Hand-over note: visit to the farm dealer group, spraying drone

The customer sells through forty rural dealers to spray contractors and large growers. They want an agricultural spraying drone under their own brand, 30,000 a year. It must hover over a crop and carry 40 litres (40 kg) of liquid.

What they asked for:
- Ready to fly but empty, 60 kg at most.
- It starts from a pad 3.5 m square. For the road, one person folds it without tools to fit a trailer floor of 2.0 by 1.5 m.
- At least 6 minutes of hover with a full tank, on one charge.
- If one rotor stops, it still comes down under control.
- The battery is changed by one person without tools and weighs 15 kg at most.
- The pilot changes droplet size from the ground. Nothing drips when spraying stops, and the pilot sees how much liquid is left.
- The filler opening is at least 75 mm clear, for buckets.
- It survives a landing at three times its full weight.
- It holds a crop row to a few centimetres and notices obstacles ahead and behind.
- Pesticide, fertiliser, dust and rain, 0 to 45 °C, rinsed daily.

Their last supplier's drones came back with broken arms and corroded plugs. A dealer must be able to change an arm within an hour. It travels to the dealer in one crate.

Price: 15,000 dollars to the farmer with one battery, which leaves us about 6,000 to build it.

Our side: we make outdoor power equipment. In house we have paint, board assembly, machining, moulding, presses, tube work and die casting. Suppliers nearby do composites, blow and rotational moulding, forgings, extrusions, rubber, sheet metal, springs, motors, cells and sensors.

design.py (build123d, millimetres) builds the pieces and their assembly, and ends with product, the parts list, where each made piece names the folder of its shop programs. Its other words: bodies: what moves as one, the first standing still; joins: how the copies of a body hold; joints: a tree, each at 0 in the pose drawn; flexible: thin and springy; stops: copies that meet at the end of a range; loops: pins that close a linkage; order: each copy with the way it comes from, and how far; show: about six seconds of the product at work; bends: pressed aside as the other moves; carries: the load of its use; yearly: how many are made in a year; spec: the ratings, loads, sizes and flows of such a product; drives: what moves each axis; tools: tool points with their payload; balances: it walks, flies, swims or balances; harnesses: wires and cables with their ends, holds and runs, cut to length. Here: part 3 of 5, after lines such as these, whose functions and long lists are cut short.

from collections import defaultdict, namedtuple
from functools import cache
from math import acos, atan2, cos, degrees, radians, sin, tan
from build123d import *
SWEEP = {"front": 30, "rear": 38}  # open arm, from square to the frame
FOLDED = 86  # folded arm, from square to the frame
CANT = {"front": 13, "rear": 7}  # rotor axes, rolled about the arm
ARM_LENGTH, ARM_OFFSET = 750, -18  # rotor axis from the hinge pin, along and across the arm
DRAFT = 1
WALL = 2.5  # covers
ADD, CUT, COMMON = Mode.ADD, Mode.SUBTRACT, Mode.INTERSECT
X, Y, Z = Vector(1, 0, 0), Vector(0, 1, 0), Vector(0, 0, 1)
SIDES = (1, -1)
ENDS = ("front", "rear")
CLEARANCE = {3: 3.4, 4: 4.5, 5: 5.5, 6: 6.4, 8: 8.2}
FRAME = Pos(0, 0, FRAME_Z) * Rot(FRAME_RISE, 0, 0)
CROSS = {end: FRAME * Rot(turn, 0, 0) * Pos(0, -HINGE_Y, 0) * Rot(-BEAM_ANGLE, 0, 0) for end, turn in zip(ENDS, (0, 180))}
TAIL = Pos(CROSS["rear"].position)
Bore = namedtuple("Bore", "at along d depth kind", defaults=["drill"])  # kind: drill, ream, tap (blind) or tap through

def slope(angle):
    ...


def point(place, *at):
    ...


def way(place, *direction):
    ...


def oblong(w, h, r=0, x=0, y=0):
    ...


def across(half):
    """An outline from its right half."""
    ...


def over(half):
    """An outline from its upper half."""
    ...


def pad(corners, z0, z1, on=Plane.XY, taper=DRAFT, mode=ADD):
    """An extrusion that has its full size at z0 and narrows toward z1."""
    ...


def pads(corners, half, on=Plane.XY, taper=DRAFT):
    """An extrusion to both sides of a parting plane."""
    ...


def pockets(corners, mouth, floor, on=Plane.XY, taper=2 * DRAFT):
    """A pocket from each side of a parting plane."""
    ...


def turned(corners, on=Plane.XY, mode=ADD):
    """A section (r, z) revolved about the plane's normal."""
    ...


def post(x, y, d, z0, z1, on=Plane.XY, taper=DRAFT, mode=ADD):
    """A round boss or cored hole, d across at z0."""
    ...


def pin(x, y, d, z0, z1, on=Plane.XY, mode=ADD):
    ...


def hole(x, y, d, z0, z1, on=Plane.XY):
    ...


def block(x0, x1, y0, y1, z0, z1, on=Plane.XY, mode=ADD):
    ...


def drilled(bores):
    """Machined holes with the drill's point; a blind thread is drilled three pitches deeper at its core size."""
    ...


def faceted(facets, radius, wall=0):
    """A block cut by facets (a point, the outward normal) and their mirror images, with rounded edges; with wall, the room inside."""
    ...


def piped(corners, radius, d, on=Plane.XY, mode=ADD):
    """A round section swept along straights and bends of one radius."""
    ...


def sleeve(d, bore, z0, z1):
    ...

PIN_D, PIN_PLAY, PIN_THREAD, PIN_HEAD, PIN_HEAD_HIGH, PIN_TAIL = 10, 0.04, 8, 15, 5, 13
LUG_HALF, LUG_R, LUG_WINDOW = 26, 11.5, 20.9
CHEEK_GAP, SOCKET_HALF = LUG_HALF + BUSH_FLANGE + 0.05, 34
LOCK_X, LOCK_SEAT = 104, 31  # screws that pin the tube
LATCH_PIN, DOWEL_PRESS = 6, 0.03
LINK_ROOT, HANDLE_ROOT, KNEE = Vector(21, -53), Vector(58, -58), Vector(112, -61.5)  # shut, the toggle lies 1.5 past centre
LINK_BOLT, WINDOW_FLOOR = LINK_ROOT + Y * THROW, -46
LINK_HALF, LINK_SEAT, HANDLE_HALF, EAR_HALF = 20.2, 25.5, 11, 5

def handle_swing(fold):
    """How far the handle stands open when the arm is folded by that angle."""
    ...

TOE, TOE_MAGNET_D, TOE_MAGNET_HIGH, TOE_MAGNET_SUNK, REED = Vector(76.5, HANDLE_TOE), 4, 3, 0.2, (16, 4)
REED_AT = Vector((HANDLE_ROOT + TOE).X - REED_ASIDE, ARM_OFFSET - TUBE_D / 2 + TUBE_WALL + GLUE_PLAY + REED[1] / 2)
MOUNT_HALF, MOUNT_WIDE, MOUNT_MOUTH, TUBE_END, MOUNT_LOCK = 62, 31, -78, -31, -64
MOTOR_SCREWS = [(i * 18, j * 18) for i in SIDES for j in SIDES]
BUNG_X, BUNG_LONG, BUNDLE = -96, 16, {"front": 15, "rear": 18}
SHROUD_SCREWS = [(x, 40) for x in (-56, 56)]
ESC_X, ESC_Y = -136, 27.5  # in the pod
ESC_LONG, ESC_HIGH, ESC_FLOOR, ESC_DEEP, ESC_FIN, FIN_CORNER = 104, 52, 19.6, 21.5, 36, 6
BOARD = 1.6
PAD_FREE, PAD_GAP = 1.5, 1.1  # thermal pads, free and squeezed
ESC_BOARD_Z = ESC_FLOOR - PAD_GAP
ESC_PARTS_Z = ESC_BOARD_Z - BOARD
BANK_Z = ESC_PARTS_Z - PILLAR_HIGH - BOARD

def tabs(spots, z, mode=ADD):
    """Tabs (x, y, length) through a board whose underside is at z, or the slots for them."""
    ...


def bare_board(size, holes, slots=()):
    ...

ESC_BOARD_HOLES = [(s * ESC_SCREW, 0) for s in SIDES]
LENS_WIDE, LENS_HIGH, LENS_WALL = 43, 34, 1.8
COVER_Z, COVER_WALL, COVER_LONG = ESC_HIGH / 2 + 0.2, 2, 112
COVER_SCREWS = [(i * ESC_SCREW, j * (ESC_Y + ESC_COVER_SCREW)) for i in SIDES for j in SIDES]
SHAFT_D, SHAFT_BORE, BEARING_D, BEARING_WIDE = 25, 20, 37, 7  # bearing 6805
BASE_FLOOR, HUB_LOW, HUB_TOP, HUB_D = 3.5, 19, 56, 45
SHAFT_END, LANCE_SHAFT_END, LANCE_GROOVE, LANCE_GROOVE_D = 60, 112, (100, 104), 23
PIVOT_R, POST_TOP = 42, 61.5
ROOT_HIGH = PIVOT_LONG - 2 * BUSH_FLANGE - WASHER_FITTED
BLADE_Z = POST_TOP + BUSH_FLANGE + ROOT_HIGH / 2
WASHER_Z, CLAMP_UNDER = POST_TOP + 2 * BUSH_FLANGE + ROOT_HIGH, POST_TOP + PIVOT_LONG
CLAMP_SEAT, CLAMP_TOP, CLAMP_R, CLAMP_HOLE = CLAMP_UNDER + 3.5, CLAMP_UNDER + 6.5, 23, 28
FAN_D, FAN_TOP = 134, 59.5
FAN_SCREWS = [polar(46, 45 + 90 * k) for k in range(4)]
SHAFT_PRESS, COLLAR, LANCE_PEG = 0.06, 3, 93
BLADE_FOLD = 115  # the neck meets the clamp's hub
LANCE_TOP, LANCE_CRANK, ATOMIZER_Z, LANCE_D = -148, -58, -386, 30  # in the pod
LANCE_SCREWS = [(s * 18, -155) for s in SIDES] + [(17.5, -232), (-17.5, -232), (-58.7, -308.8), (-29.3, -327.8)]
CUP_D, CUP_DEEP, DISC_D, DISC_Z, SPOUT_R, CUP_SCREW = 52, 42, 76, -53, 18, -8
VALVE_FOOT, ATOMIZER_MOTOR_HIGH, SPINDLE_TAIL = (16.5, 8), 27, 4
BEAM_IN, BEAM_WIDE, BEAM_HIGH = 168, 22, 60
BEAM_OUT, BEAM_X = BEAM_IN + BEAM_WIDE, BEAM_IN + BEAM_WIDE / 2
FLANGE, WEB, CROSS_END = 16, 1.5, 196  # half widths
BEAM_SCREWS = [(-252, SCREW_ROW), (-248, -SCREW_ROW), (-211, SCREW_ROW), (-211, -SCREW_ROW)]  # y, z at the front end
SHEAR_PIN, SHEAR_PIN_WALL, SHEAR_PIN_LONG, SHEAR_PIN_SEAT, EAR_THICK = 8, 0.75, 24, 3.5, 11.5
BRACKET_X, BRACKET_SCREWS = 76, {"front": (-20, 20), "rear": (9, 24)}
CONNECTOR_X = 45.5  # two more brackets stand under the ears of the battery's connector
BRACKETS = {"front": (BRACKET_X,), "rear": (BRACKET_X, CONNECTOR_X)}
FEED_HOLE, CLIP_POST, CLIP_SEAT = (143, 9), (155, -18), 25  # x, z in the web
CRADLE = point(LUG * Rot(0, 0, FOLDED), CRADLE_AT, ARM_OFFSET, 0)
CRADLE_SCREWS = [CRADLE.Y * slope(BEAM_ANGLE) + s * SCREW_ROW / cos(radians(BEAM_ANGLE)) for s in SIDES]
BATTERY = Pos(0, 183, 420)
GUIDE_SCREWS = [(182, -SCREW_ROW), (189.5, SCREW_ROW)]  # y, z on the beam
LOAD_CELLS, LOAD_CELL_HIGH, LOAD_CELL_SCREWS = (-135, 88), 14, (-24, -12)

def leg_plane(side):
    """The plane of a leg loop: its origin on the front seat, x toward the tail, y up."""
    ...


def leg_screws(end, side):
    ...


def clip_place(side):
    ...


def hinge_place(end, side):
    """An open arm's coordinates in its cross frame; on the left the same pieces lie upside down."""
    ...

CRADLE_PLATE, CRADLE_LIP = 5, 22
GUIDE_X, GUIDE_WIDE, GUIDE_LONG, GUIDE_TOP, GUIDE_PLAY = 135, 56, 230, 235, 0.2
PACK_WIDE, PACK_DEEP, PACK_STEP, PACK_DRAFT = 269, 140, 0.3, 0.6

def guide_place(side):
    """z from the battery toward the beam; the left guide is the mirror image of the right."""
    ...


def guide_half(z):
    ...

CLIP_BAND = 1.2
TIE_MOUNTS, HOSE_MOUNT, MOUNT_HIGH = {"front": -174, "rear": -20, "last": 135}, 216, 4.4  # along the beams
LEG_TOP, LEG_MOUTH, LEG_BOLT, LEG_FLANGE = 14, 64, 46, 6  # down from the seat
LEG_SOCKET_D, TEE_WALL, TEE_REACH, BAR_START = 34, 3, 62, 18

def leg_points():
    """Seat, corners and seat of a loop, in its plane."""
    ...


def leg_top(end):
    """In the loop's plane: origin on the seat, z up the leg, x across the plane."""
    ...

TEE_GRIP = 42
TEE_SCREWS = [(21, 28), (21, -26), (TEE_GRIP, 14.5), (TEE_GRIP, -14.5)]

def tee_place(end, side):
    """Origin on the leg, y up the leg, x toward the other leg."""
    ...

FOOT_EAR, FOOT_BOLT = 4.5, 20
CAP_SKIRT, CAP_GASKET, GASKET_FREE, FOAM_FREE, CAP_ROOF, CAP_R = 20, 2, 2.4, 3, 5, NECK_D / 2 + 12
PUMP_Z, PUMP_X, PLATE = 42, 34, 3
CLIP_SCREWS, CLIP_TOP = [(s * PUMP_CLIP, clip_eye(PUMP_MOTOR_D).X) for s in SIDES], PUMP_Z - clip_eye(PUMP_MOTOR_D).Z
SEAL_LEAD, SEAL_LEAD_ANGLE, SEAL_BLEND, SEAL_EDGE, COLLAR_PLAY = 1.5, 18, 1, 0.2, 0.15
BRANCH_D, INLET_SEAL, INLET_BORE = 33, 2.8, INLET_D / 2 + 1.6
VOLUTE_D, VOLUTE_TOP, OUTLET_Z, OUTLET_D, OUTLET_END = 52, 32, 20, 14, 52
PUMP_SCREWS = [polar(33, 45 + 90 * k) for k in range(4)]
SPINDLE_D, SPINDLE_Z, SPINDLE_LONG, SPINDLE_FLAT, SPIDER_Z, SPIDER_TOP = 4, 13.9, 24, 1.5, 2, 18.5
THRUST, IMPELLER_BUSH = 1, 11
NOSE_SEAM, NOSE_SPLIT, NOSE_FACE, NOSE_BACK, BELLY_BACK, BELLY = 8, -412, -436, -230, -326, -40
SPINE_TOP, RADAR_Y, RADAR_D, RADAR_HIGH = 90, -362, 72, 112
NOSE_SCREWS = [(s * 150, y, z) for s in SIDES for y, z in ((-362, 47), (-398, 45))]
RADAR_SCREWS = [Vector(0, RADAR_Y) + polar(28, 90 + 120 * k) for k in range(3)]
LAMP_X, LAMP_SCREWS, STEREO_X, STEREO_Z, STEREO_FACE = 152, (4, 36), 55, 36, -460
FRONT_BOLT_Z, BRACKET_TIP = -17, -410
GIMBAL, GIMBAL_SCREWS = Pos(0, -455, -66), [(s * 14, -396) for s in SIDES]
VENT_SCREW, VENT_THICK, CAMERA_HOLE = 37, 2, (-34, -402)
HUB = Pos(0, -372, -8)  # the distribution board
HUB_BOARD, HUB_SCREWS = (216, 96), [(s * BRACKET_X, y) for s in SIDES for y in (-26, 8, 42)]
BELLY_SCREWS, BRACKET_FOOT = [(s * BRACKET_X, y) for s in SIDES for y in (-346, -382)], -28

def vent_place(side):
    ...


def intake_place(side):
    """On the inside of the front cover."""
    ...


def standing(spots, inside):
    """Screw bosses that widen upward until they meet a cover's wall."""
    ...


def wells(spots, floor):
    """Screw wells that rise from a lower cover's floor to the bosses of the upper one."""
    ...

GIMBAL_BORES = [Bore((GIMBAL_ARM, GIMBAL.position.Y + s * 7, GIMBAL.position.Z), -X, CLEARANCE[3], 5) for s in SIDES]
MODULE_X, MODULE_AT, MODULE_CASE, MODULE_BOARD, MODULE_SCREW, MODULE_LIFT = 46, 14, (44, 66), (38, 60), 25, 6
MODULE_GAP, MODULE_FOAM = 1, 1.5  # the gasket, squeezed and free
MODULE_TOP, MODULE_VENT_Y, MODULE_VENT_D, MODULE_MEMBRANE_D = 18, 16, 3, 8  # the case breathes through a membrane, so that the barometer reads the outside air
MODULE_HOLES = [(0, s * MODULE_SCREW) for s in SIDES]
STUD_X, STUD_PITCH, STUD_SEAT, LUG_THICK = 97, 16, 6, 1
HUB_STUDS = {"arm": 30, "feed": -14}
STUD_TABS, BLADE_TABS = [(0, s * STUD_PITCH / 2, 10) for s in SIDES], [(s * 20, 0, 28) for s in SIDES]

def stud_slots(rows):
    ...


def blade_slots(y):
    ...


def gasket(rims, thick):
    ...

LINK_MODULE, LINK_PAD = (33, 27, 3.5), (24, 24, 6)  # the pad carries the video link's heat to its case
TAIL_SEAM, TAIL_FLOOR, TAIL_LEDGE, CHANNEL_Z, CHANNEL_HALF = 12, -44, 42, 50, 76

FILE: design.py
TAIL_SHELL = [
    ((188, 40, TAIL_SEAM), (1, 0.06, 0.14)), ((188, 40, TAIL_SEAM), (1, 0.06, -0.14)), ((0, 168, TAIL_SEAM), (0, 1, 0.25)), ((0, 168, TAIL_SEAM), (0, 1, -0.25)),
    ((170, 152, TAIL_SEAM), (1, 1, 0.3)), ((170, 152, TAIL_SEAM), (1, 1, -0.3)), ((0, 0, 68), (0, 0.06, 1)), ((0, 118, 61), (0, 0.6, 1)), ((180, 40, 54), (1, 0.08, 0.9)),
    ((0, -18, TAIL_LEDGE), (0, -1, 0.2)), ((0, 0, TAIL_FLOOR), (0, 0, -1)),
]
TAIL_CHANNEL = [((0, 0, CHANNEL_Z + 1.5), (0, 0, -1)), ((CHANNEL_HALF, 0, CHANNEL_Z), (1, 0, -0.9))]
TAIL_PANEL = [((0, 0, CHANNEL_Z), (0, 0, -1)), ((CHANNEL_HALF - 5, 0, CHANNEL_Z), (1, 0, -0.9)), ((0, 80, CHANNEL_Z), (0, 1, -0.9))]  # sunk round connector and staple
DOME_AT, DOME_SEAT, DOME_SCREW = (150, 36), 72, 14
TAIL_SCREWS = [(s * x, y, z) for s in SIDES for x, y, z in ((150, 112, 44), (40, 132, 33))]
POWER = Pos(0, 72, -8)  # the power board
POWER_STUDS = {"arm": -28, "feed": 24}
BLADES_Y, BLADES_TOP, BLADES, BLADE_WIDE, BLADE_PITCH, BLADES_PIN = 38, CHANNEL_Z + 4, 14, 12, 4.6, 35
CONNECTOR, CONNECTOR_EAR = (80, 18, 5.5), 4
CONNECTOR_SCREWS = [(s * CONNECTOR_X, BLADES_Y - POWER.position.Y + j * 6.5) for s in SIDES for j in SIDES]  # through the board into the brackets
POWER_ROWS = sorted({y for _, y in CONNECTOR_SCREWS} | {36})
POWER_BOARD, POWER_SCREWS = (216, 92), [(s * x, y) for s in SIDES for x in BRACKETS["rear"] for y in POWER_ROWS]
CONNECTOR_GASKET = [oblong(94, 31, 13), oblong(CONNECTOR[0] - 1, CONNECTOR[1] - 1, CONNECTOR[2] - 0.5)]  # it hugs the connector, and the battery squeezes it
FLOOR_SCREWS, TAIL_FOOT = [(s * BRACKET_X, y) for s in SIDES for y in (56, 92)], -35
REAR_RADAR_Y, REAR_RADAR_SCREW = 80, 36
STAPLE_Y, STAPLE_D, STAPLE_HALF, STAPLE_HIGH, STAPLE_LEG = 67, 4, 14, 10, 9


@cache
def tail_body(wall=0):
    with BuildPart() as part:
        add(faceted(TAIL_SHELL, 10, wall))
        add(faceted(TAIL_CHANNEL, 5, -wall), mode=CUT)
        add(faceted(TAIL_PANEL, 3, -wall), mode=CUT)
        for s in SIDES:
            post(s * DOME_AT[0], DOME_AT[1], 62 - 2 * wall, 44, DOME_SEAT - wall, taper=4)
    return part.part


TAIL_NOTCH = [(-40, TAIL_LEDGE), (48, TAIL_LEDGE, 6), (54, TAIL_SEAM), (54, -60), (-40, -60)]


def make_tail_top_cover():
    with BuildPart() as part:
        add(tail_body())
        add(tail_body(WALL), mode=CUT)
        split(bisect_by=Plane.XY.offset(TAIL_SEAM))
        pad(TAIL_NOTCH, -200, 200, Plane.YZ, 0, CUT)
        standing(TAIL_SCREWS, tail_body(WALL / 2))
        pad(oblong(CONNECTOR[0] + 1, CONNECTOR[1] + 1, CONNECTOR[2] + 0.5, 0, BLADES_Y), 44, 54, taper=0, mode=CUT)
        for s in SIDES:
            post(s * 40, STAPLE_Y - 4, 6, CHANNEL_Z, CHANNEL_Z - 0.6, taper=30, mode=CUT)
            hole(s * STAPLE_HALF, STAPLE_Y, CLEARANCE[STAPLE_D], 44, 54)
            hole(s * DOME_AT[0], DOME_AT[1], 12, 66, 75)
            for j in SIDES:
                hole(s * DOME_AT[0], DOME_AT[1] + j * DOME_SCREW, CLEARANCE[3], 66, 75)
    return part.part


def make_tail_bottom_cover():
    with BuildPart() as part:
        add(tail_body())
        add(tail_body(WALL), mode=CUT)
        pad(across([(104, 16, 4), (110, 60, 6), (200, 60), (200, 200)]), -60, TAIL_SEAM, taper=0, mode=COMMON)
        wells(TAIL_SCREWS, TAIL_FLOOR)
        for x, y in FLOOR_SCREWS:
            post(x, y, 12, TAIL_FLOOR + 1, TAIL_FOOT)
            post(x, y, 8, TAIL_FLOOR, TAIL_FOOT - WALL, mode=CUT)
            hole(x, y, CLEARANCE[3], TAIL_FLOOR, 0)
        hole(0, REAR_RADAR_Y, 18, TAIL_FLOOR, TAIL_FLOOR + 3)
        for s in SIDES:
            hole(s * REAR_RADAR_SCREW, REAR_RADAR_Y, CLEARANCE[3], TAIL_FLOOR, TAIL_FLOOR + 3)
    return part.part


def make_battery_staple():
    with BuildPart() as part:
        piped([(-STAPLE_HALF, -STAPLE_LEG), (-STAPLE_HALF, STAPLE_HIGH), (STAPLE_HALF, STAPLE_HIGH), (STAPLE_HALF, -STAPLE_LEG)], 4.5, STAPLE_D, Plane.XZ)
        pad(oblong(42, 12, 5.9), 0, 1.5, taper=0)
    return part.part


def make_satellite_aerial():
    with BuildPart() as part:
        turned([(0, 0), (23, 0), (21, 35, 5), (0, 36)])
        for s in SIDES:
            hole(0, s * DOME_SCREW, 3, 0, 8)
    return part.part


def make_rear_radar():
    with BuildPart() as part:
        pad(oblong(104, 70, 10), 0, -20, taper=8)
        fillet(part.faces().sort_by(Axis.Z)[0].edges(), 4)
        for s in SIDES:
            hole(s * REAR_RADAR_SCREW, 0, 3, -8, 0)
    return part.part


def make_power_board():
    return bare_board(POWER_BOARD, POWER_SCREWS, stud_slots(POWER_STUDS) + blade_slots(BLADES_Y - POWER.position.Y))


def make_blade_connector():
    foot = POWER.position.Z + BOARD
    with BuildPart() as part:
        pad(oblong(*CONNECTOR), foot, BLADES_TOP, taper=0)
        pad(oblong(2 * CONNECTOR_X + 8, 21, 3), foot, foot + CONNECTOR_EAR, taper=0)
        for x, y in CONNECTOR_SCREWS:
            hole(x, y + POWER.position.Y - BLADES_Y, 3.2, foot, foot + CONNECTOR_EAR)
        tabs(BLADE_TABS, POWER.position.Z)
        with GridLocations(BLADE_PITCH, 0, BLADES, 1):
            pad(across([(0.5, BLADES_TOP), (0.5, BLADES_TOP + 11), (0.2, BLADES_TOP + 12)]), -BLADE_WIDE / 2, BLADE_WIDE / 2, Plane.XZ, 0)
        for s in SIDES:
            turned([(0, 0), (2, 0), (2, 13), (0.6, 16), (0, 16)], Plane((s * BLADES_PIN, 0, BLADES_TOP)))
    return part.part


def make_connector_gasket():
    return gasket(CONNECTOR_GASKET, FOAM_FREE)


# Brackets that carry the boards and covers; a board touches only the seats round its screws
BRACKET_HALF, BOARD_SEAT, BOARD_LIFT = 4, 3.2, 2
BRACKET_PLACE = {"front": FRAME, "rear": TAIL}


def bracket_root(end, z):
    """Where a bracket stands on its cross frame's boss."""
    return point(BRACKET_PLACE[end].inverse() * CROSS[end], 0, -FLANGE - 0.5, z)


def bracket_bores(end):
    out = way(BRACKET_PLACE[end].inverse() * CROSS[end], -Y)
    board, above, below, foot = (HUB, HUB_SCREWS, BELLY_SCREWS, BRACKET_FOOT) if end == "front" else (POWER, POWER_SCREWS, FLOOR_SCREWS, TAIL_FOOT)
    bores = [Bore(bracket_root(end, z), out, 4, 8, "tap") for z in BRACKET_SCREWS[end]]
    bores += [Bore(point(board, 0, y, 0), -Z, 3, 7.3, "tap") for x, y in above if x == BRACKET_X]
    bores += [Bore((0, y, foot), Z, 3, 7, "tap") for x, y in below if x > 0]
    return bores + [Bore((0, BRACKET_TIP, FRONT_BOLT_Z), Y, 4, 7.1, "tap")] * (end == "front")


@cache
def bracket_casting(end):
    low, high = sorted((tuple(bracket_root(end, z))[1:] for z in (BRACKET_SCREWS[end][0] - 6, BRACKET_SCREWS[end][1] + 6)), key=lambda p: p[1])

    def seat(y, top):
        return [(y - BOARD_SEAT - 0.5, top - BOARD_LIFT), (y - BOARD_SEAT, top), (y + BOARD_SEAT, top), (y + BOARD_SEAT + 0.5, top - BOARD_LIFT)]

    with BuildPart() as part:
        if end == "front":
            _, middle, top = HUB.position
            edge = [corner for x, y in HUB_SCREWS if x > 0 for corner in seat(middle + y, top)][::-1]
            pads([low, high, (high[0] - 15, high[1] + 5, 3), (-320, top - BOARD_LIFT), *edge, (BRACKET_TIP, top - BOARD_LIFT), (BRACKET_TIP, BRACKET_FOOT, 2), (-320, BRACKET_FOOT, 3)], BRACKET_HALF, Plane.YZ)
            for y in (-338, -355, -373, -390):
                pockets(oblong(9, 12, 2, y, -19), BRACKET_HALF, 1.2, Plane.YZ, 4)
        else:
            _, middle, top = POWER.position
            edge = [corner for y in POWER_ROWS for corner in seat(middle + y, top)]
            pads([low, high, (24.5, top), (25, top - BOARD_LIFT), *edge, (116, top - BOARD_LIFT), (116, TAIL_FOOT, 3), (26, TAIL_FOOT, 2)], BRACKET_HALF, Plane.YZ)
            for corners in (oblong(22, 11, 2, 41, -26.5), oblong(26, 19, 2, 74, -22.5), oblong(8, 19, 2, 100, -22.5)):
                pockets(corners, BRACKET_HALF, 1.2, Plane.YZ, 4)
    return part.part


def board_bracket(end):
    with BuildPart() as part:
        add(bracket_casting(end))
        drilled(bracket_bores(end))
    return part.part


def make_nose_bracket():
    return board_bracket("front")


def make_tail_bracket():
    return board_bracket("rear")


# ---------------------------------------------------------------- battery
# From the middle of its floor. Its ledge reaches back over the tail's blade connector.

PACK_RIM, PACK_LID = 263, 26
LEDGE_HALF, LEDGE_END = 68, 156
SOCKET_CLEAR, LEDGE_CLEAR = 1, 2  # the guides carry the battery, not its connector
PACK_SOCKET = point(BATTERY.inverse() * TAIL, 0, BLADES_Y, BLADES_TOP + SOCKET_CLEAR)
LEDGE_Z = point(BATTERY.inverse() * TAIL, 0, 0, CHANNEL_Z + LEDGE_CLEAR).Z
BMS = Pos(0, 52, PACK_SOCKET.Z + 17)
BMS_BOARD, BMS_SCREWS = (126, 196), [(s * 48, y) for s in SIDES for y in (32, 68)]
CELLS, CELL = 14, (15.6, 124, 232)
GRIP_HALF, POLES_Y, BUTTON_Y, TAPS_AT = 62, -34, 100, Vector(0, -55, WALL + CELL[2])
POLE_TABS = [(s * 30, POLES_Y, 28) for s in SIDES]
LUG_OUT, LUG_DEEP, LID_EAR = 4.6, 14, 4  # the middle pair of screws lies in line with the handle
LID_SCREWS = [(s * (x + LUG_OUT), y) for s in SIDES for x, y in ((PACK_WIDE / 2, -46), (PACK_WIDE / 2, 0), (PACK_WIDE / 2, 46), (LEDGE_HALF, 134))]
# The switch transistors hang under the board and make 35 W in hover. A sink on top of them stands in a trough of the lid, open to the air at both sides.
SINK = Pos(0, 49, BMS.position.Z + BOARD + PAD_GAP)
SINK_PLAN, SINK_BASE, SINK_HIGH, SINK_SCREWS = (118, 54), 3, 26, [(i * 28, j * 11.4) for i in SIDES for j in SIDES]
SINK_BORES = [Bore((x, y, -PAD_GAP), Z, 3, 7, "tap") for x, y in SINK_SCREWS]
SINK_GASKET = [oblong(*SINK_PLAN, 4), oblong(SINK_PLAN[0] - 10, SINK_PLAN[1] - 10, 2)]
BMS_HOLES = BMS_SCREWS + [(x, y + SINK.position.Y - BMS.position.Y) for x, y in SINK_SCREWS]
TROUGH_Z = SINK.position.Z + SINK_BASE + MODULE_GAP + WALL - PACK_RIM
CATCH = Pos(0, LEDGE_END, PACK_RIM) * Rot(-PACK_DRAFT, 0, 0) * Pos(0, 0, -12)  # on the ledge's rear wall
CATCH_EYE, CATCH_SCREW, CATCH_STRIP = point((BATTERY * CATCH).inverse() * TAIL, 0, STAPLE_Y, CHANNEL_Z + STAPLE_HIGH), 21, 0.6
PACK_BORES = [Bore(point(CATCH, s * CATCH_SCREW, 0, 0), -way(CATCH, Y), CLEARANCE[3], 3) for s in SIDES]


def pack_plan(inset):
    w, d = PACK_WIDE / 2 - inset, PACK_DEEP / 2 - inset
    return across([(w, -d, 12 - inset), (w, d, 12 - inset), (LEDGE_HALF - inset, d, 3 + inset), (LEDGE_HALF - inset, LEDGE_END - inset, 12 - inset)])

@cache
def pack_body(wall=0):
    with BuildPart() as part:
        pad(oblong(PACK_WIDE - 2 * (wall + PACK_STEP), PACK_DEEP - 2 * (wall + PACK_STEP), 12 - wall), LEDGE_Z + wall, wall, taper=PACK_DRAFT)
        pad(pack_plan(wall), PACK_RIM, LEDGE_Z + wall, taper=PACK_DRAFT)
    return part.part


def lug_plan(x, y, half, reach):
    """A lug round the screw at x, y, which reaches that far into the wall."""
    s = 1 if x > 0 else -1
    return [(x + s * u, y + v, r) for u, v, r in over([(-LUG_OUT - reach, half, 0), (LUG_OUT, half, 4)])]


@cache
def battery_case_moulding():
    """On each flank two rails embrace the guide, and four ribs stand on its top."""
    with BuildPart() as part:
        add(pack_body())
        for s in SIDES:
            for j in SIDES:
                pad(oblong(13, 4.8, 0, s * (GUIDE_X + 1), j * (guide_half(PACK_RIM) + GUIDE_PLAY + 2.4)), PACK_RIM, 110, taper=PACK_DRAFT)
            for y in (-20, -12, 12, 20):
                pad(oblong(9, 3, 0, s * (GUIDE_X + 3), y), PACK_RIM, GUIDE_TOP, taper=PACK_DRAFT)
        for x, y in LID_SCREWS:
            pad(lug_plan(x, y, LUG_OUT, 2), PACK_RIM, PACK_RIM - LUG_DEEP)
            post(x, y, 3.5, PACK_RIM - LUG_DEEP, PACK_RIM, taper=PACK_DRAFT, mode=CUT)
        add(pack_body(WALL), mode=CUT)
        for x, y in BMS_SCREWS:
            post(x, y + BMS.position.Y, 7, LEDGE_Z + 1, BMS.position.Z)
            hole(x, y + BMS.position.Y, 2.3, LEDGE_Z + 6, BMS.position.Z)
        pad(oblong(84.6, 22.6, 4, 0, PACK_SOCKET.Y), LEDGE_Z, LEDGE_Z + 3, taper=0, mode=CUT)
        with GridLocations(244, 12, 2, 8):  # air comes in beside the cells and leaves under the ledge
            pad(oblong(8, 3, 1), 0, WALL, taper=3, mode=CUT)
        with GridLocations(12, 0, 7, 1):
            pad(oblong(3, 18, 1, 0, 86), LEDGE_Z, LEDGE_Z + WALL, taper=3, mode=CUT)
    return part.part


def make_battery_case():
    with BuildPart() as part:
        add(battery_case_moulding())
        drilled(PACK_BORES)
    return part.part


CATCH_TOP, CATCH_HALF, CATCH_TAB = 11, 9, 26


def make_battery_catch():
    """Its hook rides over the staple on the tail and springs under it; a thumb on the tab swings it clear with 20 N."""
    y, z, r = CATCH_EYE.Y, CATCH_EYE.Z, STAPLE_D / 2
    lever = [(r + 4, CATCH_TOP + CATCH_TAB - z), (r + 0.1, CATCH_TOP + 4 - z), (r + 0.1, -r - 0.1), (0, -r - 0.1), (0, -r - 0.7), (r + 1.6, -r - 5.6)]
    back = [(u + CATCH_STRIP, v) for u, v in lever[:2]] + [(r + 0.1 + CATCH_STRIP, -r - 0.7), (CATCH_STRIP + 0.15, -r - 0.7), (r + 1.75 + CATCH_STRIP, -r - 5.6)]
    with BuildPart() as part:
        block(-CATCH_SCREW - 5, CATCH_SCREW + 5, 0, CATCH_STRIP, -6, 5)
        block(-CATCH_HALF, CATCH_HALF, 0, CATCH_STRIP, 0, CATCH_TOP)
        block(-CATCH_HALF, CATCH_HALF, 0, y + r + CATCH_STRIP, CATCH_TOP - CATCH_STRIP, CATCH_TOP)
        pad([(y + u, z + v) for u, v in lever + back[::-1]], -CATCH_HALF, CATCH_HALF, Plane.YZ, 0)
        for s in SIDES:
            hole(s * CATCH_SCREW, 0, CLEARANCE[3], -1, 0, Plane.XZ)
    return part.part


def trough(wall=0):
    half, y = SINK_PLAN[1] / 2 - 2 + wall, SINK.position.Y
    pad([(y + u, TROUGH_Z - wall + v, r) for u, v, r in across([(half + 3, PACK_LID + wall, 0), (half, 0, 1 + wall / 2)])], -150, 150, Plane.YZ, 0, CUT)


def make_battery_lid():
    """Its lip locates it on the case; ribs beside the handle's feet lead the pull to the walls, and gussets from there to the ears."""
    with BuildPart() as room:
        pad(pack_plan(WALL + 1.4), -2, PACK_LID - WALL, taper=4)
        trough(WALL)
        for s in SIDES:
            for j in SIDES:
                pad(oblong(2.2, 110, 0, s * GRIP_HALF + j * 7, -20), PACK_LID - 2, PACK_LID - 13, mode=CUT)
    with BuildPart() as part:
        pad(pack_plan(0), 0, 2, taper=0)
        pad(pack_plan(0), 2, PACK_LID, taper=6)
        pad(pack_plan(WALL + 0.1), 0, -2, taper=3)
        for x, y in LID_SCREWS:
            s = 1 if x > 0 else -1
            pad(lug_plan(x, y, 8, 3), 0, LID_EAR)
            with BuildPart(mode=Mode.PRIVATE) as gussets:
                for j in SIDES:
                    pad(oblong(9, 2, 0, x - s * 3.5, y + j * 5.8), LID_EAR, 18)
                split(bisect_by=Plane((x, y, LID_EAR + 2), z_dir=(s, 0, 0.65)), keep=Keep.BOTTOM)
            add(gussets.part)
            hole(x, y, CLEARANCE[4], 0, LID_EAR)
        trough()
        add(room.part, mode=CUT)
        pad(SINK_GASKET[1], TROUGH_Z, 0, Plane(Pos(0, SINK.position.Y)), 0, CUT)
        for s in SIDES:
            hole(s * GRIP_HALF, 0, CLEARANCE[4], 20, 30)
        hole(0, BUTTON_Y, 12.2, 20, 30)
    return part.part


@cache
def battery_sink_casting():
    with BuildPart() as part:
        pads(SINK_GASKET[0], SINK_BASE / 2, Plane.XY.offset(SINK_BASE / 2), 2)
        with GridLocations(0, 7.6, 1, 6):
            pad(oblong(SINK_PLAN[0] - 14, 2.8), SINK_BASE, SINK_HIGH, taper=1.5)
        for x, y in SINK_SCREWS:
            post(x, y, 6.4, 0, -PAD_GAP, taper=3)
            post(x, y, 7, SINK_BASE, 10, taper=3)
    return part.part


def make_battery_sink():
    with BuildPart() as part:
        add(battery_sink_casting())
        drilled(SINK_BORES)
    return part.part


def make_sink_gasket():
    return gasket(SINK_GASKET, MODULE_FOAM)


def make_battery_handle():
    with BuildPart() as part:
        pads(across([(64, 46, 16), (71, 0), (53, 0), (49, 30, 8)]), 11)
        pockets(across([(61.6, 43.2, 13), (67.8, 2.8), (55.4, 2.8), (51.4, 32.8, 11)]), 11, 1.5)
        for x in (-42, -14, 14, 42):
            pads(oblong(2.2, 12, 0, x, 38), 10.5)
        for s in SIDES:
            pin(s * GRIP_HALF, 0, 8.4, -1, -16, Plane.XZ)
            post(s * GRIP_HALF, 0, 3.5, 0, -14.5, Plane.XZ, 0.6, CUT)
    return part.part


def make_cell_stack():
    """Fourteen pouches, tab-welded in series, with a pole at each end of the string; taps and thermistors come out on a lead."""
    thick, wide, high = CELL
    with BuildPart() as part:
        with GridLocations(thick + 1, 0, CELLS, 1):
            pad(oblong(thick, wide, 4), WALL, WALL + high, taper=0)
        block(-110, 110, -50, 50, 10, high + 8)
        for s in SIDES:
            block(s * 14, s * 46, POLES_Y - 4, POLES_Y + 4, high, BMS.position.Z)
        tabs(POLE_TABS, BMS.position.Z)
    return part.part


def make_battery_board():
    return bare_board(BMS_BOARD, BMS_HOLES, blade_slots(PACK_SOCKET.Y - BMS.position.Y) + [(x, y - BMS.position.Y, long) for x, y, long in POLE_TABS])


def make_battery_socket():
    """Its contact insert floats 1 mm each way in the housing; the connector's pins find the funnels before a blade touches."""
    with BuildPart() as part:
        pad(oblong(84, 22, 4), 0, 17, taper=0)
        tabs(BLADE_TABS, 17)
        with GridLocations(BLADE_PITCH, 0, BLADES, 1):
            pad(across([(1.4, 0), (0.5, 2), (0.5, 13)]), -BLADE_WIDE / 2 - 1, BLADE_WIDE / 2 + 1, Plane.XZ, 0, CUT)
        for s in SIDES:
            turned([(0, 0), (3.3, 0), (2.1, 2), (2.1, 16), (0, 16)], Plane((s * BLADES_PIN, 0, 0)), CUT)
    return part.part


def make_power_button():
    with BuildPart() as part:
        turned([(0, BMS.position.Z + BOARD), (6, BMS.position.Z + BOARD), (6, PACK_RIM + PACK_LID + 1, 1), (0, PACK_RIM + PACK_LID + 1)])
    return part.part


# ---------------------------------------------------------------- standard parts
# Every screw in a tapped hole goes in with thread locker; every nut locks itself.

CAP_HEADS = {3: 5.5, 4: 7, 5: 8.5, 6: 10}
BUTTON_HEADS = {3: 5.7, 4: 7.6, 5: 9.5, 6: 10.5, 8: 14}
KEYS = {"ISO4762": {3: 2.5, 4: 3, 5: 4, 6: 5}, "ISO7380": {3: 2, 4: 2.5, 5: 3, 6: 4, 8: 5}}
WASHERS = {4: (9, 4.3, 0.8), 6: (12, 6.4, 1.6)}  # ISO 7089: outside, bore, thickness
NUTS = {3: (5.5, 2.4, 4), 4: (7, 3.2, 5), 5: (8, 4.7, 6.2), 6: (10, 5.2, 7), 8: (13, 6.8, 9.2)}  # across flats, hexagon, whole height


@cache
def make_screw(name):
    standard, size = name.split()
    d, length = map(float, size.lstrip("M").split("x"))
    with BuildPart() as part:
        if standard == "TAPPING":
            turned([(0, -length), (0.1 * d, -length), (d / 2, 0.8 * d - length), (d / 2, 0), (0.95 * d, 0), (0.95 * d, 0.45 * d), (0.62 * d, 0.83 * d), (0, 0.83 * d)])
            with BuildSketch(Plane.XY.offset(0.83 * d)):
                Rectangle(d, 0.25 * d)
                Rectangle(0.25 * d, d)
        else:
            cap = standard == "ISO4762"
            r, high = (CAP_HEADS[d] / 2, d) if cap else (BUTTON_HEADS[d] / 2, 0.55 * d)
            head = [(r, 0.9 * d), (0.9 * r, d)] if cap else [(r, 0.1 * d), (0.7 * r, high, 0.5 * d)]
            turned([(0, -length), (0.38 * d, -length), (d / 2, 0.12 * d - length), (d / 2, 0), (r, 0), *head, (0, high)])
            with BuildSketch(Plane.XY.offset(high)):
                RegularPolygon(KEYS[standard][d] / 2, 6, major_radius=False)
        extrude(amount=-0.4 * d, mode=CUT)
    return part.part


@cache
def make_lock_nut(d):
    flats, hexagon, high = NUTS[d]
    with BuildPart() as part:
        with BuildSketch():
            RegularPolygon(flats / 2, 6, major_radius=False)
        extrude(amount=hexagon)
        post(0, 0, 0.94 * flats, hexagon, high, taper=15)
        hole(0, 0, d, 0, high)
    return part.part


def make_washer(d):
    outside, bore, thick = WASHERS[d]
    return sleeve(outside, bore, 0, thick)


@cache
def make_dowel(d, length):
    with BuildPart() as part:
        turned([(0, 0), (0.4 * d, 0), (d / 2, 0.1 * d), (d / 2, length - 0.1 * d), (0.4 * d, length), (0, length)])
    return part.part


# ---------------------------------------------------------------- places and order of assembly

PLACES, BODIES = defaultdict(list), defaultdict(list, frame=[])
JOINS, JOINTS, STOPS, LOOPS, DRIVES = [], [], [], [], []
ARMS = {"M1": ("front", -1), "M2": ("front", 1), "M3": ("rear", 1), "M4": ("rear", -1)}
LEVELS = ("upper", "lower")
BLADE_HEADING = {"M1": (32, 11), "M2": (-23, -12), "M3": (9, -21), "M4": (29, 10)}  # upper and lower rotor, from the arm's line


class Stage:
    """The steps of a group, written in that group's coordinates."""

    def __init__(self, name, frame=Location(), body="frame", steps=None):
        self.name, self.frame, self.body, self.steps = name, frame, body, [] if steps is None else steps

    def at(self, place=Location(), body=None):
        return Stage(self.name, self.frame * place, body or self.body, self.steps)

    def aside(self, name, place=Location(), body=None):
        return Stage(name, self.frame * place, body or self.body)

    def copy(self, piece, place=Location(), body=None, **joins):
        PLACES[piece].append(self.frame * place)
        name = f"{piece}-{len(PLACES[piece])}"
        BODIES[body or self.body].append(name)
        JOINS.extend([name, other, kind] for kind, others in joins.items() for other in ([others] if isinstance(others, str) else others))
        return name

    def step(self, copies, come=Z, travel=40):
        self.steps.append({"put": list(copies), **({"from": way(self.frame, come), "travel": travel} if self.steps else {})})
        return copies

    def put(self, piece, place=Location(), come=Z, travel=40, body=None, **joins):
        return self.step([self.copy(piece, place, body, **joins)], come, travel)[0]

    def take(self, group, come=Z, travel=60):
        self.steps += [{"group": group.name, "steps": group.steps}, {"put": ["@" + group.name], "from": way(self.frame, come), "travel": travel}]

    def screws(self, size, seats, out=Z, clear=2):
        copies = [self.copy("Screw " + size, Plane(at, z_dir=out).location) for at in seats]
        return self.step(copies, out, float(size.split("x")[1]) + clear)

    def nuts(self, d, seats, out=Z):
        return self.step([self.copy(f"Lock nut M{d}", Plane(at, z_dir=out).location) for at in seats], out, 16)

    def washers(self, d, seats, out=Z):
        """Returns the seats on top of them."""
        self.step([self.copy(f"Washer M{d}", Plane(at, z_dir=out).location) for at in seats], out, 16)
        return [Vector(at) + out * WASHERS[d][2] for at in seats]

    def hinge(self, name, on, at=Vector(), axis=Z, **words):
        JOINTS.append({"name": name, "type": "hinge", "on": on, "moves": name, "at": point(self.frame, at), "axis": way(self.frame, axis), **words})


def drive(joint, fixed, moving, rated, peak, rpm):
    DRIVES.append({"joint": joint, "by": [fixed, moving], "rated": rated, "peak": peak, "speed": 6 * rpm})


def level(spots, z):
    return [(*tuple(spot)[:2], z) for spot in spots]


def arm_place(arm):
    end, side = ARMS[arm]
    return CROSS[end] * hinge_place(end, side)


def arm_roll(arm):
    cant = CANT[ARMS[arm][0]]
    return cant if way(arm_place(arm), Z).Z > 0 else 180 - cant


def pod_place(arm):
    return Pos(ARM_LENGTH, ARM_OFFSET) * Rot(arm_roll(arm), 0, 0)


def spin(arm, height):
    """1: anticlockwise from above. The rotors of a pair, and those of neighbouring arms, turn against each other."""
    return (1 if arm in ("M1", "M3") else -1) * (1 if height == "upper" else -1)


STUDS = {"front": (FRAME * HUB, HUB_STUDS), "rear": (TAIL * POWER, POWER_STUDS)}
HALF = {"upper": Location(), "lower": Rot(180, 0, 0)}
ESC = Pos(ESC_X, ESC_Y) * Rot(-90, 0, 0)
FOLD = {arm: SWEEP[end] + FOLDED for arm, (end, _) in ARMS.items()}

# Before an arm folds, each pair of blades is laid together and turned back along its outer side.
STOWED, STOW_TURN = {}, {"upper": 75, "lower": 40}
for arm in ARMS:
    for height, heading in zip(LEVELS, BLADE_HEADING[arm]):
        trail = 1 if arm_roll(arm) > 90 else -1
        STOWED |= {f"{height} rotor {arm}": trail * STOW_TURN[height] - heading, f"{height} blade {arm}a": 90 * trail, f"{height} blade {arm}b": -90 * trail}


def fit_frame(main):
    frames = main.step([main.copy(f"{end.title()} cross frame", CROSS[end]) for end in ENDS])
    beams = main.at(FRAME)
    for side in SIDES:
        beam = beams.put("Side beam", Pos(side * BEAM_X), X * side, 12)
        beams.step([beams.copy("Tie mount", Plane((side * BEAM_IN, y, 0), x_dir=Y, z_dir=X * -side).location, glue=beam) for y in TIE_MOUNTS.values()], X * -side)
        beams.put("Tie mount", Plane((side * BEAM_X, HOSE_MOUNT, -BEAM_HIGH / 2), x_dir=Y, z_dir=-Z).location, -Z, glue=beam)
        seats = [(Plane((side * (BEAM_IN - SHEAR_PIN_SEAT), s * y, s * z), z_dir=X * side).location, frame) for y, z in BEAM_SCREWS for s, frame in zip(SIDES, frames)]
        beams.step([beams.copy("Shear pin", seat, press=[beam, frame]) for seat, frame in seats], X * side)
        beams.screws("ISO7380 M6x35", beams.washers(6, [(side * BEAM_OUT, s * y, s * z) for y, z in BEAM_SCREWS for s in SIDES], X * side), X * side)
        for y, turn in zip(LOAD_CELLS, (0, 180)):
            cell = beams.at(Pos(side * BEAM_X, y, BEAM_HIGH / 2) * Rot(0, 0, turn))
            cell.put("Load cell")
            cell.screws("ISO7380 M4x14", [(0, step, 9) for step in LOAD_CELL_SCREWS])
        main.put("Right battery guide" if side > 0 else "Left battery guide", guide_place(side), X * -side)
        beams.screws("TAPPING 4.2x38", [(side * BEAM_OUT, y, z) for y, z in GUIDE_SCREWS], X * side)
    for end, frame in zip(ENDS, frames):
        cross = main.at(CROSS[end])
        for side in SIDES:
            cross.put("Arm cradle", Plane((side * CRADLE.X, CRADLE.Y, CRADLE.Z), x_dir=X * side, z_dir=Y * -side).location, X * side)
            cross.screws("ISO7380 M4x35", [(side * (BEAM_OUT + CRADLE_PLATE), CRADLE.Y, z) for z in CRADLE_SCREWS], X * side)
            cross.nuts(4, [(side * BEAM_IN, CRADLE.Y, z) for z in CRADLE_SCREWS], X * -side)
            cross.put("Feed grommet", Plane((side * FEED_HOLE[0], 0, FEED_HOLE[1]), z_dir=Y).location, Y, 12, snap=frame)
            for x in BRACKETS[end]:
                main.put("Nose bracket" if end == "front" else "Tail bracket", BRACKET_PLACE[end] * Pos(side * x), way(CROSS[end], -Y))
        cross.screws("ISO4762 M4x25", [(side * x, WEB, z) for side in SIDES for x in BRACKETS[end] for z in BRACKET_SCREWS[end]], Y)


def fit_legs(main):
    loops = {}
    for side in SIDES:
        leg = main.aside(f"{'right' if side > 0 else 'left'} skid", leg_plane(side))
        loops[side] = leg.put("Leg loop")
        for end in ENDS:
            leg.at(leg_top(end)).put(f"{end.title()} leg socket", travel=60)
        for heel, toe in ((2, 3), (7, 6)):
            a, b = leg_points()[heel], leg_points()[toe]
            foot = leg.at(Plane(a + (b - a).normalized() * 72, x_dir=-Z, z_dir=leg_points()[7] - leg_points()[2]).location)
            foot.put("Foot", come=-Y, clamp=loops[side])
            foot.screws("ISO4762 M3x14", [(side * FOOT_EAR, FOOT_BOLT, 0)], X * side)
            foot.nuts(3, [(-side * FOOT_EAR, FOOT_BOLT, 0)], X * -side)
        main.take(leg, way(leg_plane(side), -Y))
        for end in ENDS:
            seats = leg_screws(end, side)
            main.at(CROSS[end]).screws("ISO4762 M5x14", [at - inward * LEG_FLANGE for at, inward in seats], -seats[0][1], 70)
            top, seat = main.at(leg_plane(side) * leg_top(end)), LEG_SOCKET_D / 2 - (LEG_BOLT + 7.5) * slope(DRAFT)
            top.screws("ISO7380 M5x40", [(side * seat, 0, -LEG_BOLT)], X * side)
            top.nuts(5, [(-side * seat, 0, -LEG_BOLT)], X * -side)
    for end in ENDS:
        middle = point(tee_place(end, 1), TEE_GRIP, 0, 0)
        bar = main.put(f"{end.title()} crossbar", Plane((0, middle.Y, middle.Z), z_dir=X).location, Y)
        for side in SIDES:
            tee = main.at(tee_place(end, side))
            tee.put("Tee boss half", come=-Z, clamp=[bar, loops[side]])
            tee.put("Tee screw half", clamp=[bar, loops[side]])
            tee.screws("TAPPING 3.5x13", level(TEE_SCREWS, TEE_WALL))


def fit_motor(pod, arm, height):
    rotor, motor = f"{height} rotor {arm}", pod.at(HALF[height] * Pos(0, 0, MOUNT_HALF))
    fixed = motor.aside(f"{height} stator {arm}")
    base = fixed.put("Motor base")
    shaft = fixed.put("Lance shaft" if (ARMS[arm][0], height) == ("rear", "lower") else "Motor shaft", come=-Z, travel=120, press=base)
    stator = fixed.put("Stator", glue=base)
    if height == "lower":
        fixed.put("Shaft grommet", Pos(0, 0, -COLLAR), -Z, press=shaft)
    motor.take(fixed)
    motor.screws("ISO4762 M5x10", level(MOTOR_SCREWS, BASE_FLOOR))
    turning = motor.aside(f"{height} bell {arm}", rotor_turn(arm, height), rotor)
    bell = turning.put("Motor bell")
    magnets = turning.put("Magnet ring", come=-Z, glue=bell)
    for z, come in ((HUB_LOW, -Z), (HUB_TOP - BEARING_WIDE, Z)):
        turning.step([turning.copy("Bearing outer ring", Pos(0, 0, z), press=bell), turning.copy("Bearing inner ring", Pos(0, 0, z), motor.body)], come)
        if z == HUB_LOW:
            turning.put("Bearing spacer", Pos(0, 0, z + BEARING_WIDE), body=motor.body)
    turning.put("Fan disc")
    turning.screws("ISO7380 M3x10", level(FAN_SCREWS, FAN_TOP))
    motor.take(turning, travel=110)
    motor.put("Circlip", Pos(0, 0, HUB_TOP), travel=60, snap=shaft)
    pod.hinge(rotor, pod.body)
    drive(rotor, stator, magnets, 9, 16, 2500)  # 0.2 N m/A at 45 and 80 A; 48 rpm/V at 52 V


def rotor_turn(arm, height):
    upper, lower = BLADE_HEADING[arm]
    return Rot(0, 0, upper if height == "upper" else -lower)


def fit_controller(pod, arm, height):
    esc = pod.aside(f"{height} controller {arm}", HALF[height] * ESC)
    case = esc.put("Controller case")
    esc.put("Thermal pad", Pos(0, 0, ESC_BOARD_Z), -Z, glue=case)
    card = esc.aside(f"{height} controller board {arm}")
    board = card.put("Controller board", Pos(0, 0, ESC_BOARD_Z) * Rot(180, 0, 0))
    card.put("Controller header", come=-Z, solder=board)
    pillars = card.put("Link header", Pos(0, 0, BANK_Z), -Z, solder=board)
    bank = card.put("Capacitor board", Pos(0, 0, BANK_Z), -Z, solder=pillars)
    esc.take(card, -Z)
    esc.put("Controller lid", come=-Z, glue=[case, bank])  # lid, header and screws are bedded in silicone sealant
    esc.screws("ISO7380 M3x8", level(ESC_BOARD_HOLES, ESC_PARTS_Z - 2), -Z)
    esc.put("Light lens", Pos(-ESC_LONG / 2) * Rot(0, DRAFT, 0) * Plane((0, 0, LENS_HIGH / 2 - LENS_WALL), x_dir=Y, z_dir=-X).location, -X, glue=case)
    pod.at(HALF[height]).take(esc, Y)


def fit_arm(main, arm):
    body, handle, link, end = f"arm {arm}", f"handle {arm}", f"link {arm}", ARMS[arm][0]
    root, frame = main.at(arm_place(arm)), f"{end.title()} cross frame-1"
    up = Z if arm_roll(arm) < 90 else -Z
    limb = root.aside(f"whole arm {arm}", body=body)
    tube = limb.put(f"Arm tube {arm}", Pos(0, ARM_OFFSET))
    limb.put("Latch switch", Pos(REED_AT - Z * REED[1] / 2), -X, 100, glue=tube)
    socket = limb.put("Arm socket", come=-X, travel=80, glue=tube)
    pod = limb.at(pod_place(arm))
    pod.put(f"{end.title()} cable bung", Pos(BUNG_X) * Plane.YZ.location, X, 90, press=tube)
    pod.put("Motor mount", come=X, travel=60, glue=tube)
    for s in SIDES:
        limb.screws("ISO7380 M5x8", [(LOCK_X, ARM_OFFSET, s * LOCK_SEAT)], Z * s)
        pod.screws("ISO7380 M5x8", [(MOUNT_LOCK, 0, s * LOCK_SEAT)], Z * s)
    for height in LEVELS:
        fit_motor(pod, arm, height)
        fit_controller(pod, arm, height)
    for height in LEVELS:
        cover = pod.at(HALF[height] * Pos(ESC_X))
        cover.put("Controller cover")
        cover.screws("ISO7380 M3x10", level(COVER_SCREWS, COVER_Z + COVER_WALL))
    grip = limb.aside(f"whole handle {arm}", Pos(HANDLE_ROOT), handle)
    lever = grip.put("Latch handle")
    grip.put("Latch magnet", Plane(TOE - Y * TOE_MAGNET_SUNK, z_dir=-Y).location, Y, glue=lever)
    limb.take(grip, -Y, 40)
    limb.put("Handle pin", Pos(HANDLE_ROOT - Z * HANDLE_HALF), body=handle, press=lever)
    limb.put("Latch link", Plane(LINK_ROOT, x_dir=KNEE - LINK_ROOT).location, -Y, body=link)
    limb.put("Knee pin", Pos(KNEE - Z * 15), body=handle, press=lever)
    limb.put("Latch eccentric", Pos(LINK_ROOT), travel=50, body="frame")
    for s in SIDES:
        root.put("Hinge bush", Plane(Z * s * LUG_HALF, z_dir=Z * s).location, Z * s, 14, press=frame)
    root.take(limb, X)
    root.put("Hinge pin", Plane(up * SOCKET_HALF, z_dir=up).location, up, 85, body)
    root.at(body=body).nuts(PIN_THREAD, [up * -SOCKET_HALF], -up)
    root.screws("ISO4762 M6x60", [LINK_BOLT + up * LINK_SEAT], up)
    root.nuts(LATCH_PIN, [LINK_BOLT - up * LINK_SEAT], -up)
    clip = main.at(CROSS[end] * clip_place(ARMS[arm][1]))
    clip.put(f"{end.title()} cable clip", travel=25)
    clip.screws("ISO7380 M3x8", [Z * 2 * CLIP_BAND])
    first = STOWED | {f"handle {other}": -handle_swing(FOLD[other]) for other in ("M1", "M2") if end == "rear"}
    root.hinge(body, "frame")
    root.hinge(handle, body, HANDLE_ROOT, range=[-handle_swing(FOLD[arm]), 0], after=first)
    root.hinge(link, handle, KNEE)
    LOOPS.append({"between": [link, "frame"], "at": point(root.frame, LINK_ROOT), "axis": way(root.frame, Z)})
    beam = f"Side beam-{SIDES.index(ARMS[arm][1]) + 1}"
    STOPS.extend([{"joint": handle, "at": 0, "between": [lever, tube]}, {"joint": handle, "at": -handle_swing(FOLD[arm]), "between": [socket, beam]}])


def close_pod(main, arm):
    pod = main.at(arm_place(arm) * pod_place(arm), f"arm {arm}")
    number = list(ARMS).index(arm)
    for height in LEVELS:
        pod.at(HALF[height]).put("Shroud half", come=Y, travel=90)
    for height in LEVELS:
        pod.at(HALF[height]).screws("TAPPING 3.5x13", [(x, 2.5, z) for x, z in SHROUD_SCREWS], Y)
        rotor, hand = f"{height} rotor {arm}", "CCW" if spin(arm, height) > 0 else "CW"
        hub = pod.at(HALF[height] * Pos(0, 0, MOUNT_HALF) * rotor_turn(arm, height), rotor)
        blades = {}
        for turn, letter in ((0, "a"), (180, "b")):
            name, pivot = f"{height} blade {arm}{letter}", hub.at(Rot(0, 0, turn) * Pos(PIVOT_R))
            spacer = pivot.put("Blade spacer", Pos(0, 0, POST_TOP))
            bushed = pivot.aside("bushed " + name, Pos(0, 0, BLADE_Z), name)
            core = bushed.put(f"Blade spar {hand}", HALF[height])
            blades[name] = bushed.put(f"Blade {hand}", HALF[height], overmould=core)
            bushes = [bushed.put("Blade bush", Plane(Z * s * ROOT_HIGH / 2, z_dir=Z * s).location, Z * s, 8, press=core) for s in SIDES]
            pivot.take(bushed, travel=40)
            washer = pivot.put("Blade washer", Pos(0, 0, WASHER_Z), press=spacer)
            pivot.hinge(name, rotor, Z * BLADE_Z, way(HALF[height], Z), range=[-BLADE_FOLD, BLADE_FOLD], holds_by=[washer, bushes[0]])
        clamp = hub.put("Blade clamp", travel=60)
        hub.screws("ISO7380 M8x30", [(s * PIVOT_R, 0, CLAMP_SEAT) for s in SIDES])
        STOPS.extend({"joint": name, "at": s * BLADE_FOLD, "between": [copy, clamp]} for name, copy in blades.items() for s in SIDES)
        if height == "upper":
            hub.put("Hub cap", Pos(0, 0, CLAMP_TOP), snap=clamp)
    if ARMS[arm][0] == "front":
        pod.put("Aerial", HALF["lower"] * Pos(0, 0, MOUNT_HALF + SHAFT_END), -Z, glue=f"Motor shaft-{2 * number + 2}")
    else:
        fit_lance(pod, arm)


def fit_lance(pod, arm):
    name = f"atomizer {arm}"
    head = pod.aside(f"spray head {arm}", Pos(LANCE_CRANK, 0, ATOMIZER_Z))
    head.put("Atomizer cup")
    motor, spindle = head.step([head.copy("Atomizer motor", Pos(0, 0, -CUP_DEEP)), head.copy("Atomizer spindle", Pos(0, 0, -CUP_DEEP), name)], travel=70)
    head.screws("ISO7380 M3x6", [(0, s * 8, -CUP_DEEP - 2) for s in SIDES], -Z)
    head.put("Drip valve", Pos(0, 0, ATOMIZER_MOTOR_HIGH - CUP_DEEP), travel=60)
    head.screws("ISO7380 M3x8", [(*VALVE_FOOT, -CUP_DEEP - 2)], -Z)
    wheel = head.aside(f"discs {arm}", Pos(0, 0, DISC_Z), name)
    disc = wheel.put("Atomizer disc")
    wheel.put("Atomizer ring", Pos(0, 0, 4.2), weld=disc)
    head.take(wheel, -Z)
    head.at(body=name).nuts(4, [(0, 0, DISC_Z)], -Z)
    head.hinge(name, pod.body)
    drive(name, motor, spindle, 0.06, 0.12, 14000)
    pod.put("Lance boss half", come=-Y)
    pod.take(head, Y)
    pod.put("Lance screw half", come=Y)
    pod.screws("TAPPING 2.9x9.5", [(x, 3, z) for x, z in LANCE_SCREWS], Y)
    for s in SIDES:
        pod.screws("TAPPING 2.9x9.5", [(LANCE_CRANK, s * (CUP_D / 2 + 2.5), ATOMIZER_Z + CUP_SCREW)], Y * s)


def fit_studs(stage, board, rows):
    for side in SIDES:
        for y in rows.values():
            stage.put("Stud terminal", Pos(side * STUD_X, y, BOARD), solder=board)


def tighten_studs(main):
    for board, rows in STUDS.values():
        studs, seats = main.at(board), [(side * STUD_X, y + s * STUD_PITCH / 2, BOARD + STUD_SEAT + LUG_THICK) for side in SIDES for y in rows.values() for s in SIDES]
        studs.step([studs.copy("Stud cap", Pos(at), press=nut) for at, nut in zip(seats, studs.nuts(5, seats))], travel=12)


def fit_boards(main):
    hub = main.aside("distribution unit", FRAME * HUB)
    board = hub.put("Distribution board")
    fit_studs(hub, board, HUB_STUDS)
    for k, name in zip((-1, 0, 1), ("Radio", "Avionics", "Spray")):
        module = hub.at(Pos(k * MODULE_X, MODULE_AT, BOARD))
        module.put("Stacking header", solder=board)
        if name == "Radio":
            radio = module.aside("radio unit", Pos(0, 0, MODULE_LIFT))
            card = radio.put("Radio board")
            link = radio.put("Video link", Pos(0, 0, BOARD), solder=card)
            radio.put("Link pad", Pos(0, 0, BOARD + LINK_MODULE[2]), glue=link)
            module.take(radio)
        else:
            module.put(f"{name} board", Pos(0, 0, MODULE_LIFT))
        module.put("Module gasket")
        case = module.put("Module case")
        module.put("Module membrane", Pos(0, MODULE_VENT_Y, MODULE_TOP), travel=15, glue=case)
        module.screws("ISO7380 M3x16", level(MODULE_HOLES, -BOARD), -Z)
    main.at(FRAME).take(hub, -Y)
    main.at(FRAME * HUB).screws("ISO7380 M3x8", level(HUB_SCREWS, BOARD))
    power = main.aside("power unit", TAIL * POWER)
    board = power.put("Power board")
    fit_studs(power, board, POWER_STUDS)
    power.put("Blade connector", POWER.inverse() * Pos(0, BLADES_Y), solder=board)
    main.take(power)
    main.at(TAIL * POWER).screws("ISO7380 M3x12", level(CONNECTOR_SCREWS, BOARD + CONNECTOR_EAR))
    main.at(TAIL * POWER).screws("ISO7380 M3x8", level([at for at in POWER_SCREWS if at not in CONNECTOR_SCREWS], BOARD))

def close_nose(main):
    nose = main.at(FRAME)
    top = nose.aside("nose top")
    roof = top.put("Nose top cover")
    top.step([top.copy(piece, Pos(0, RADAR_Y, SPINE_TOP)) for piece in ("Radar base", "Radar dome")])
    top.screws("ISO7380 M3x8", level(RADAR_SCREWS, SPINE_TOP - WALL), -Z)
    for side in SIDES:
        vent = top.at(vent_place(side))
        vent.put("Vent membrane", Pos(side * 1.5, 0, -WALL), -Z, 15, glue=roof)
        vent.put("Vent")
        vent.screws("TAPPING 2.2x6.5", [(0, s * VENT_SCREW, VENT_THICK) for s in SIDES])
    nose.take(top, travel=90)
    belly = nose.aside("nose bottom")
    belly.put("Nose bottom cover")
    belly.put("Gimbal bracket", come=-Z)
    belly.screws("TAPPING 2.9x9.5", level(GIMBAL_SCREWS, BELLY - 3), -Z)
    motor, camera = belly.step([belly.copy("Gimbal motor", GIMBAL), belly.copy("Gimbal camera", GIMBAL, "camera")], X)
    belly.screws("ISO7380 M3x8", [Vector(b.at) - X * 3.2 for b in GIMBAL_BORES], -X)
    belly.hinge("camera", "frame", GIMBAL.position, X, range=[-30, 90])
    drive("camera", motor, camera, 0.03, 0.06, 20)
    nose.take(belly, -Z, 80)
    nose.screws("ISO7380 M3x8", level(BELLY_SCREWS, BRACKET_FOOT - WALL), -Z)
    nose.screws("TAPPING 2.9x13", [(x, y, z - WALL) for x, y, z in NOSE_SCREWS], -Z, 90)
    face = nose.aside("nose front")
    cover = face.put("Nose front cover")
    for side in SIDES:
        lamp = face.at(Pos(side * LAMP_X, NOSE_FACE, sum(LAMP_SCREWS) / 2) * Plane.XZ.location)
        lamp.step([lamp.copy("Lamp"), *[lamp.copy("Lamp lens", Pos(0, s * 16)) for s in SIDES]])
        face.screws("ISO7380 M3x8", [(side * LAMP_X, NOSE_FACE + WALL, z) for z in LAMP_SCREWS], Y)
        face.at(intake_place(side)).put("Vent membrane", come=-Z, travel=15, glue=cover)
        face.put("Stereo camera", Pos(side * STEREO_X, STEREO_FACE, STEREO_Z) * Plane.XZ.location, Y, 60, glue=cover)
    nose.take(face, -Y)
    nose.screws("ISO4762 M4x10", [(s * BRACKET_X, BRACKET_TIP - 4, FRONT_BOLT_Z) for s in SIDES], -Y)


def close_tail(main):
    tail = main.at(TAIL)
    floor = tail.aside("tail bottom")
    floor.put("Tail bottom cover")
    floor.put("Rear radar", Pos(0, REAR_RADAR_Y, TAIL_FLOOR), -Z)
    floor.screws("ISO7380 M3x8", [(s * REAR_RADAR_SCREW, REAR_RADAR_Y, TAIL_FLOOR + WALL) for s in SIDES])
    tail.take(floor, -Z, 75)
    tail.screws("ISO7380 M3x8", level(FLOOR_SCREWS, TAIL_FOOT - WALL), -Z)
    top = tail.aside("tail top")
    cover = top.put("Tail top cover")
    top.put("Battery staple", Pos(0, STAPLE_Y, CHANNEL_Z))
    top.nuts(STAPLE_D, top.washers(STAPLE_D, [(s * STAPLE_HALF, STAPLE_Y, CHANNEL_Z - WALL) for s in SIDES], -Z), -Z)
    for side in SIDES:
        dome = top.at(Pos(side * DOME_AT[0], DOME_AT[1], DOME_SEAT))
        dome.put("Satellite aerial")
        dome.screws("ISO7380 M3x8", [(0, s * DOME_SCREW, -WALL) for s in SIDES], -Z)
    tail.take(top, travel=70)
    tail.screws("TAPPING 2.9x13", [(x, y, z - WALL) for x, y, z in TAIL_SCREWS], -Z, 90)
    tail.put("Connector gasket", Pos(0, BLADES_Y, CHANNEL_Z), glue=cover)


def pump_place(side):
    return Plane((side * PUMP_X, 0, PUMP_Z), x_dir=Z * -side, z_dir=X * side).location


def fit_pump(wall, side):
    name = f"{'left' if side > 0 else 'right'} pump"
    pump = wall.aside("whole " + name, pump_place(side))
    housing = pump.put("Pump housing")
    pump.put("Inlet seal", Pos(0, 0, -SEAL_LEAD - INLET_SEAL / 2), -Z, press=housing)
    pump.put("Pump spindle", Pos(0, 0, SPINDLE_Z))
    pump.put("Thrust washer", Pos(0, 0, SPIDER_TOP))
    wheel = pump.aside(name + " impeller", Pos(0, 0, VOLUTE_TOP - THRUST - 0.05), name)
    magnet = wheel.put("Impeller magnet")
    wheel.put("Impeller", come=-Z, overmould=magnet)
    pump.take(wheel)
    pump.put("Thrust washer", Pos(0, 0, VOLUTE_TOP - THRUST))
    wet = pump.aside(name + " wall", Pos(0, 0, VOLUTE_TOP))
    shut = wet.put("Pump wall")
    wet.put("Pump seal", Pos(0, 0, -SEAL_LEAD - 1.2), -Z, press=shut)
    pump.take(wet)
    seat = Pos(0, 0, VOLUTE_TOP + 2)
    motor, rotor = pump.step([pump.copy("Pump motor", seat), pump.copy("Pump rotor", seat, name, magnet=magnet)])  # coupled through the wall, rotor and impeller turn as one body
    pump.screws("TAPPING 2.9x13", level(PUMP_SCREWS, VOLUTE_TOP + 6))
    pump.hinge(name, "frame", Z * VOLUTE_TOP)
    drive(name, motor, rotor, 0.1, 0.2, 9000)
    wall.take(pump, X * side, 20)
    clip = wall.at(Pos(*CLIP_SCREWS[side < 0], CLIP_TOP) * Rot(0, 0, -90))
    clip.put("Pump clip", come=Y * side, clamp=motor)
    clip.screws("TAPPING 2.9x9.5", [Z * 2 * CLIP_BAND])
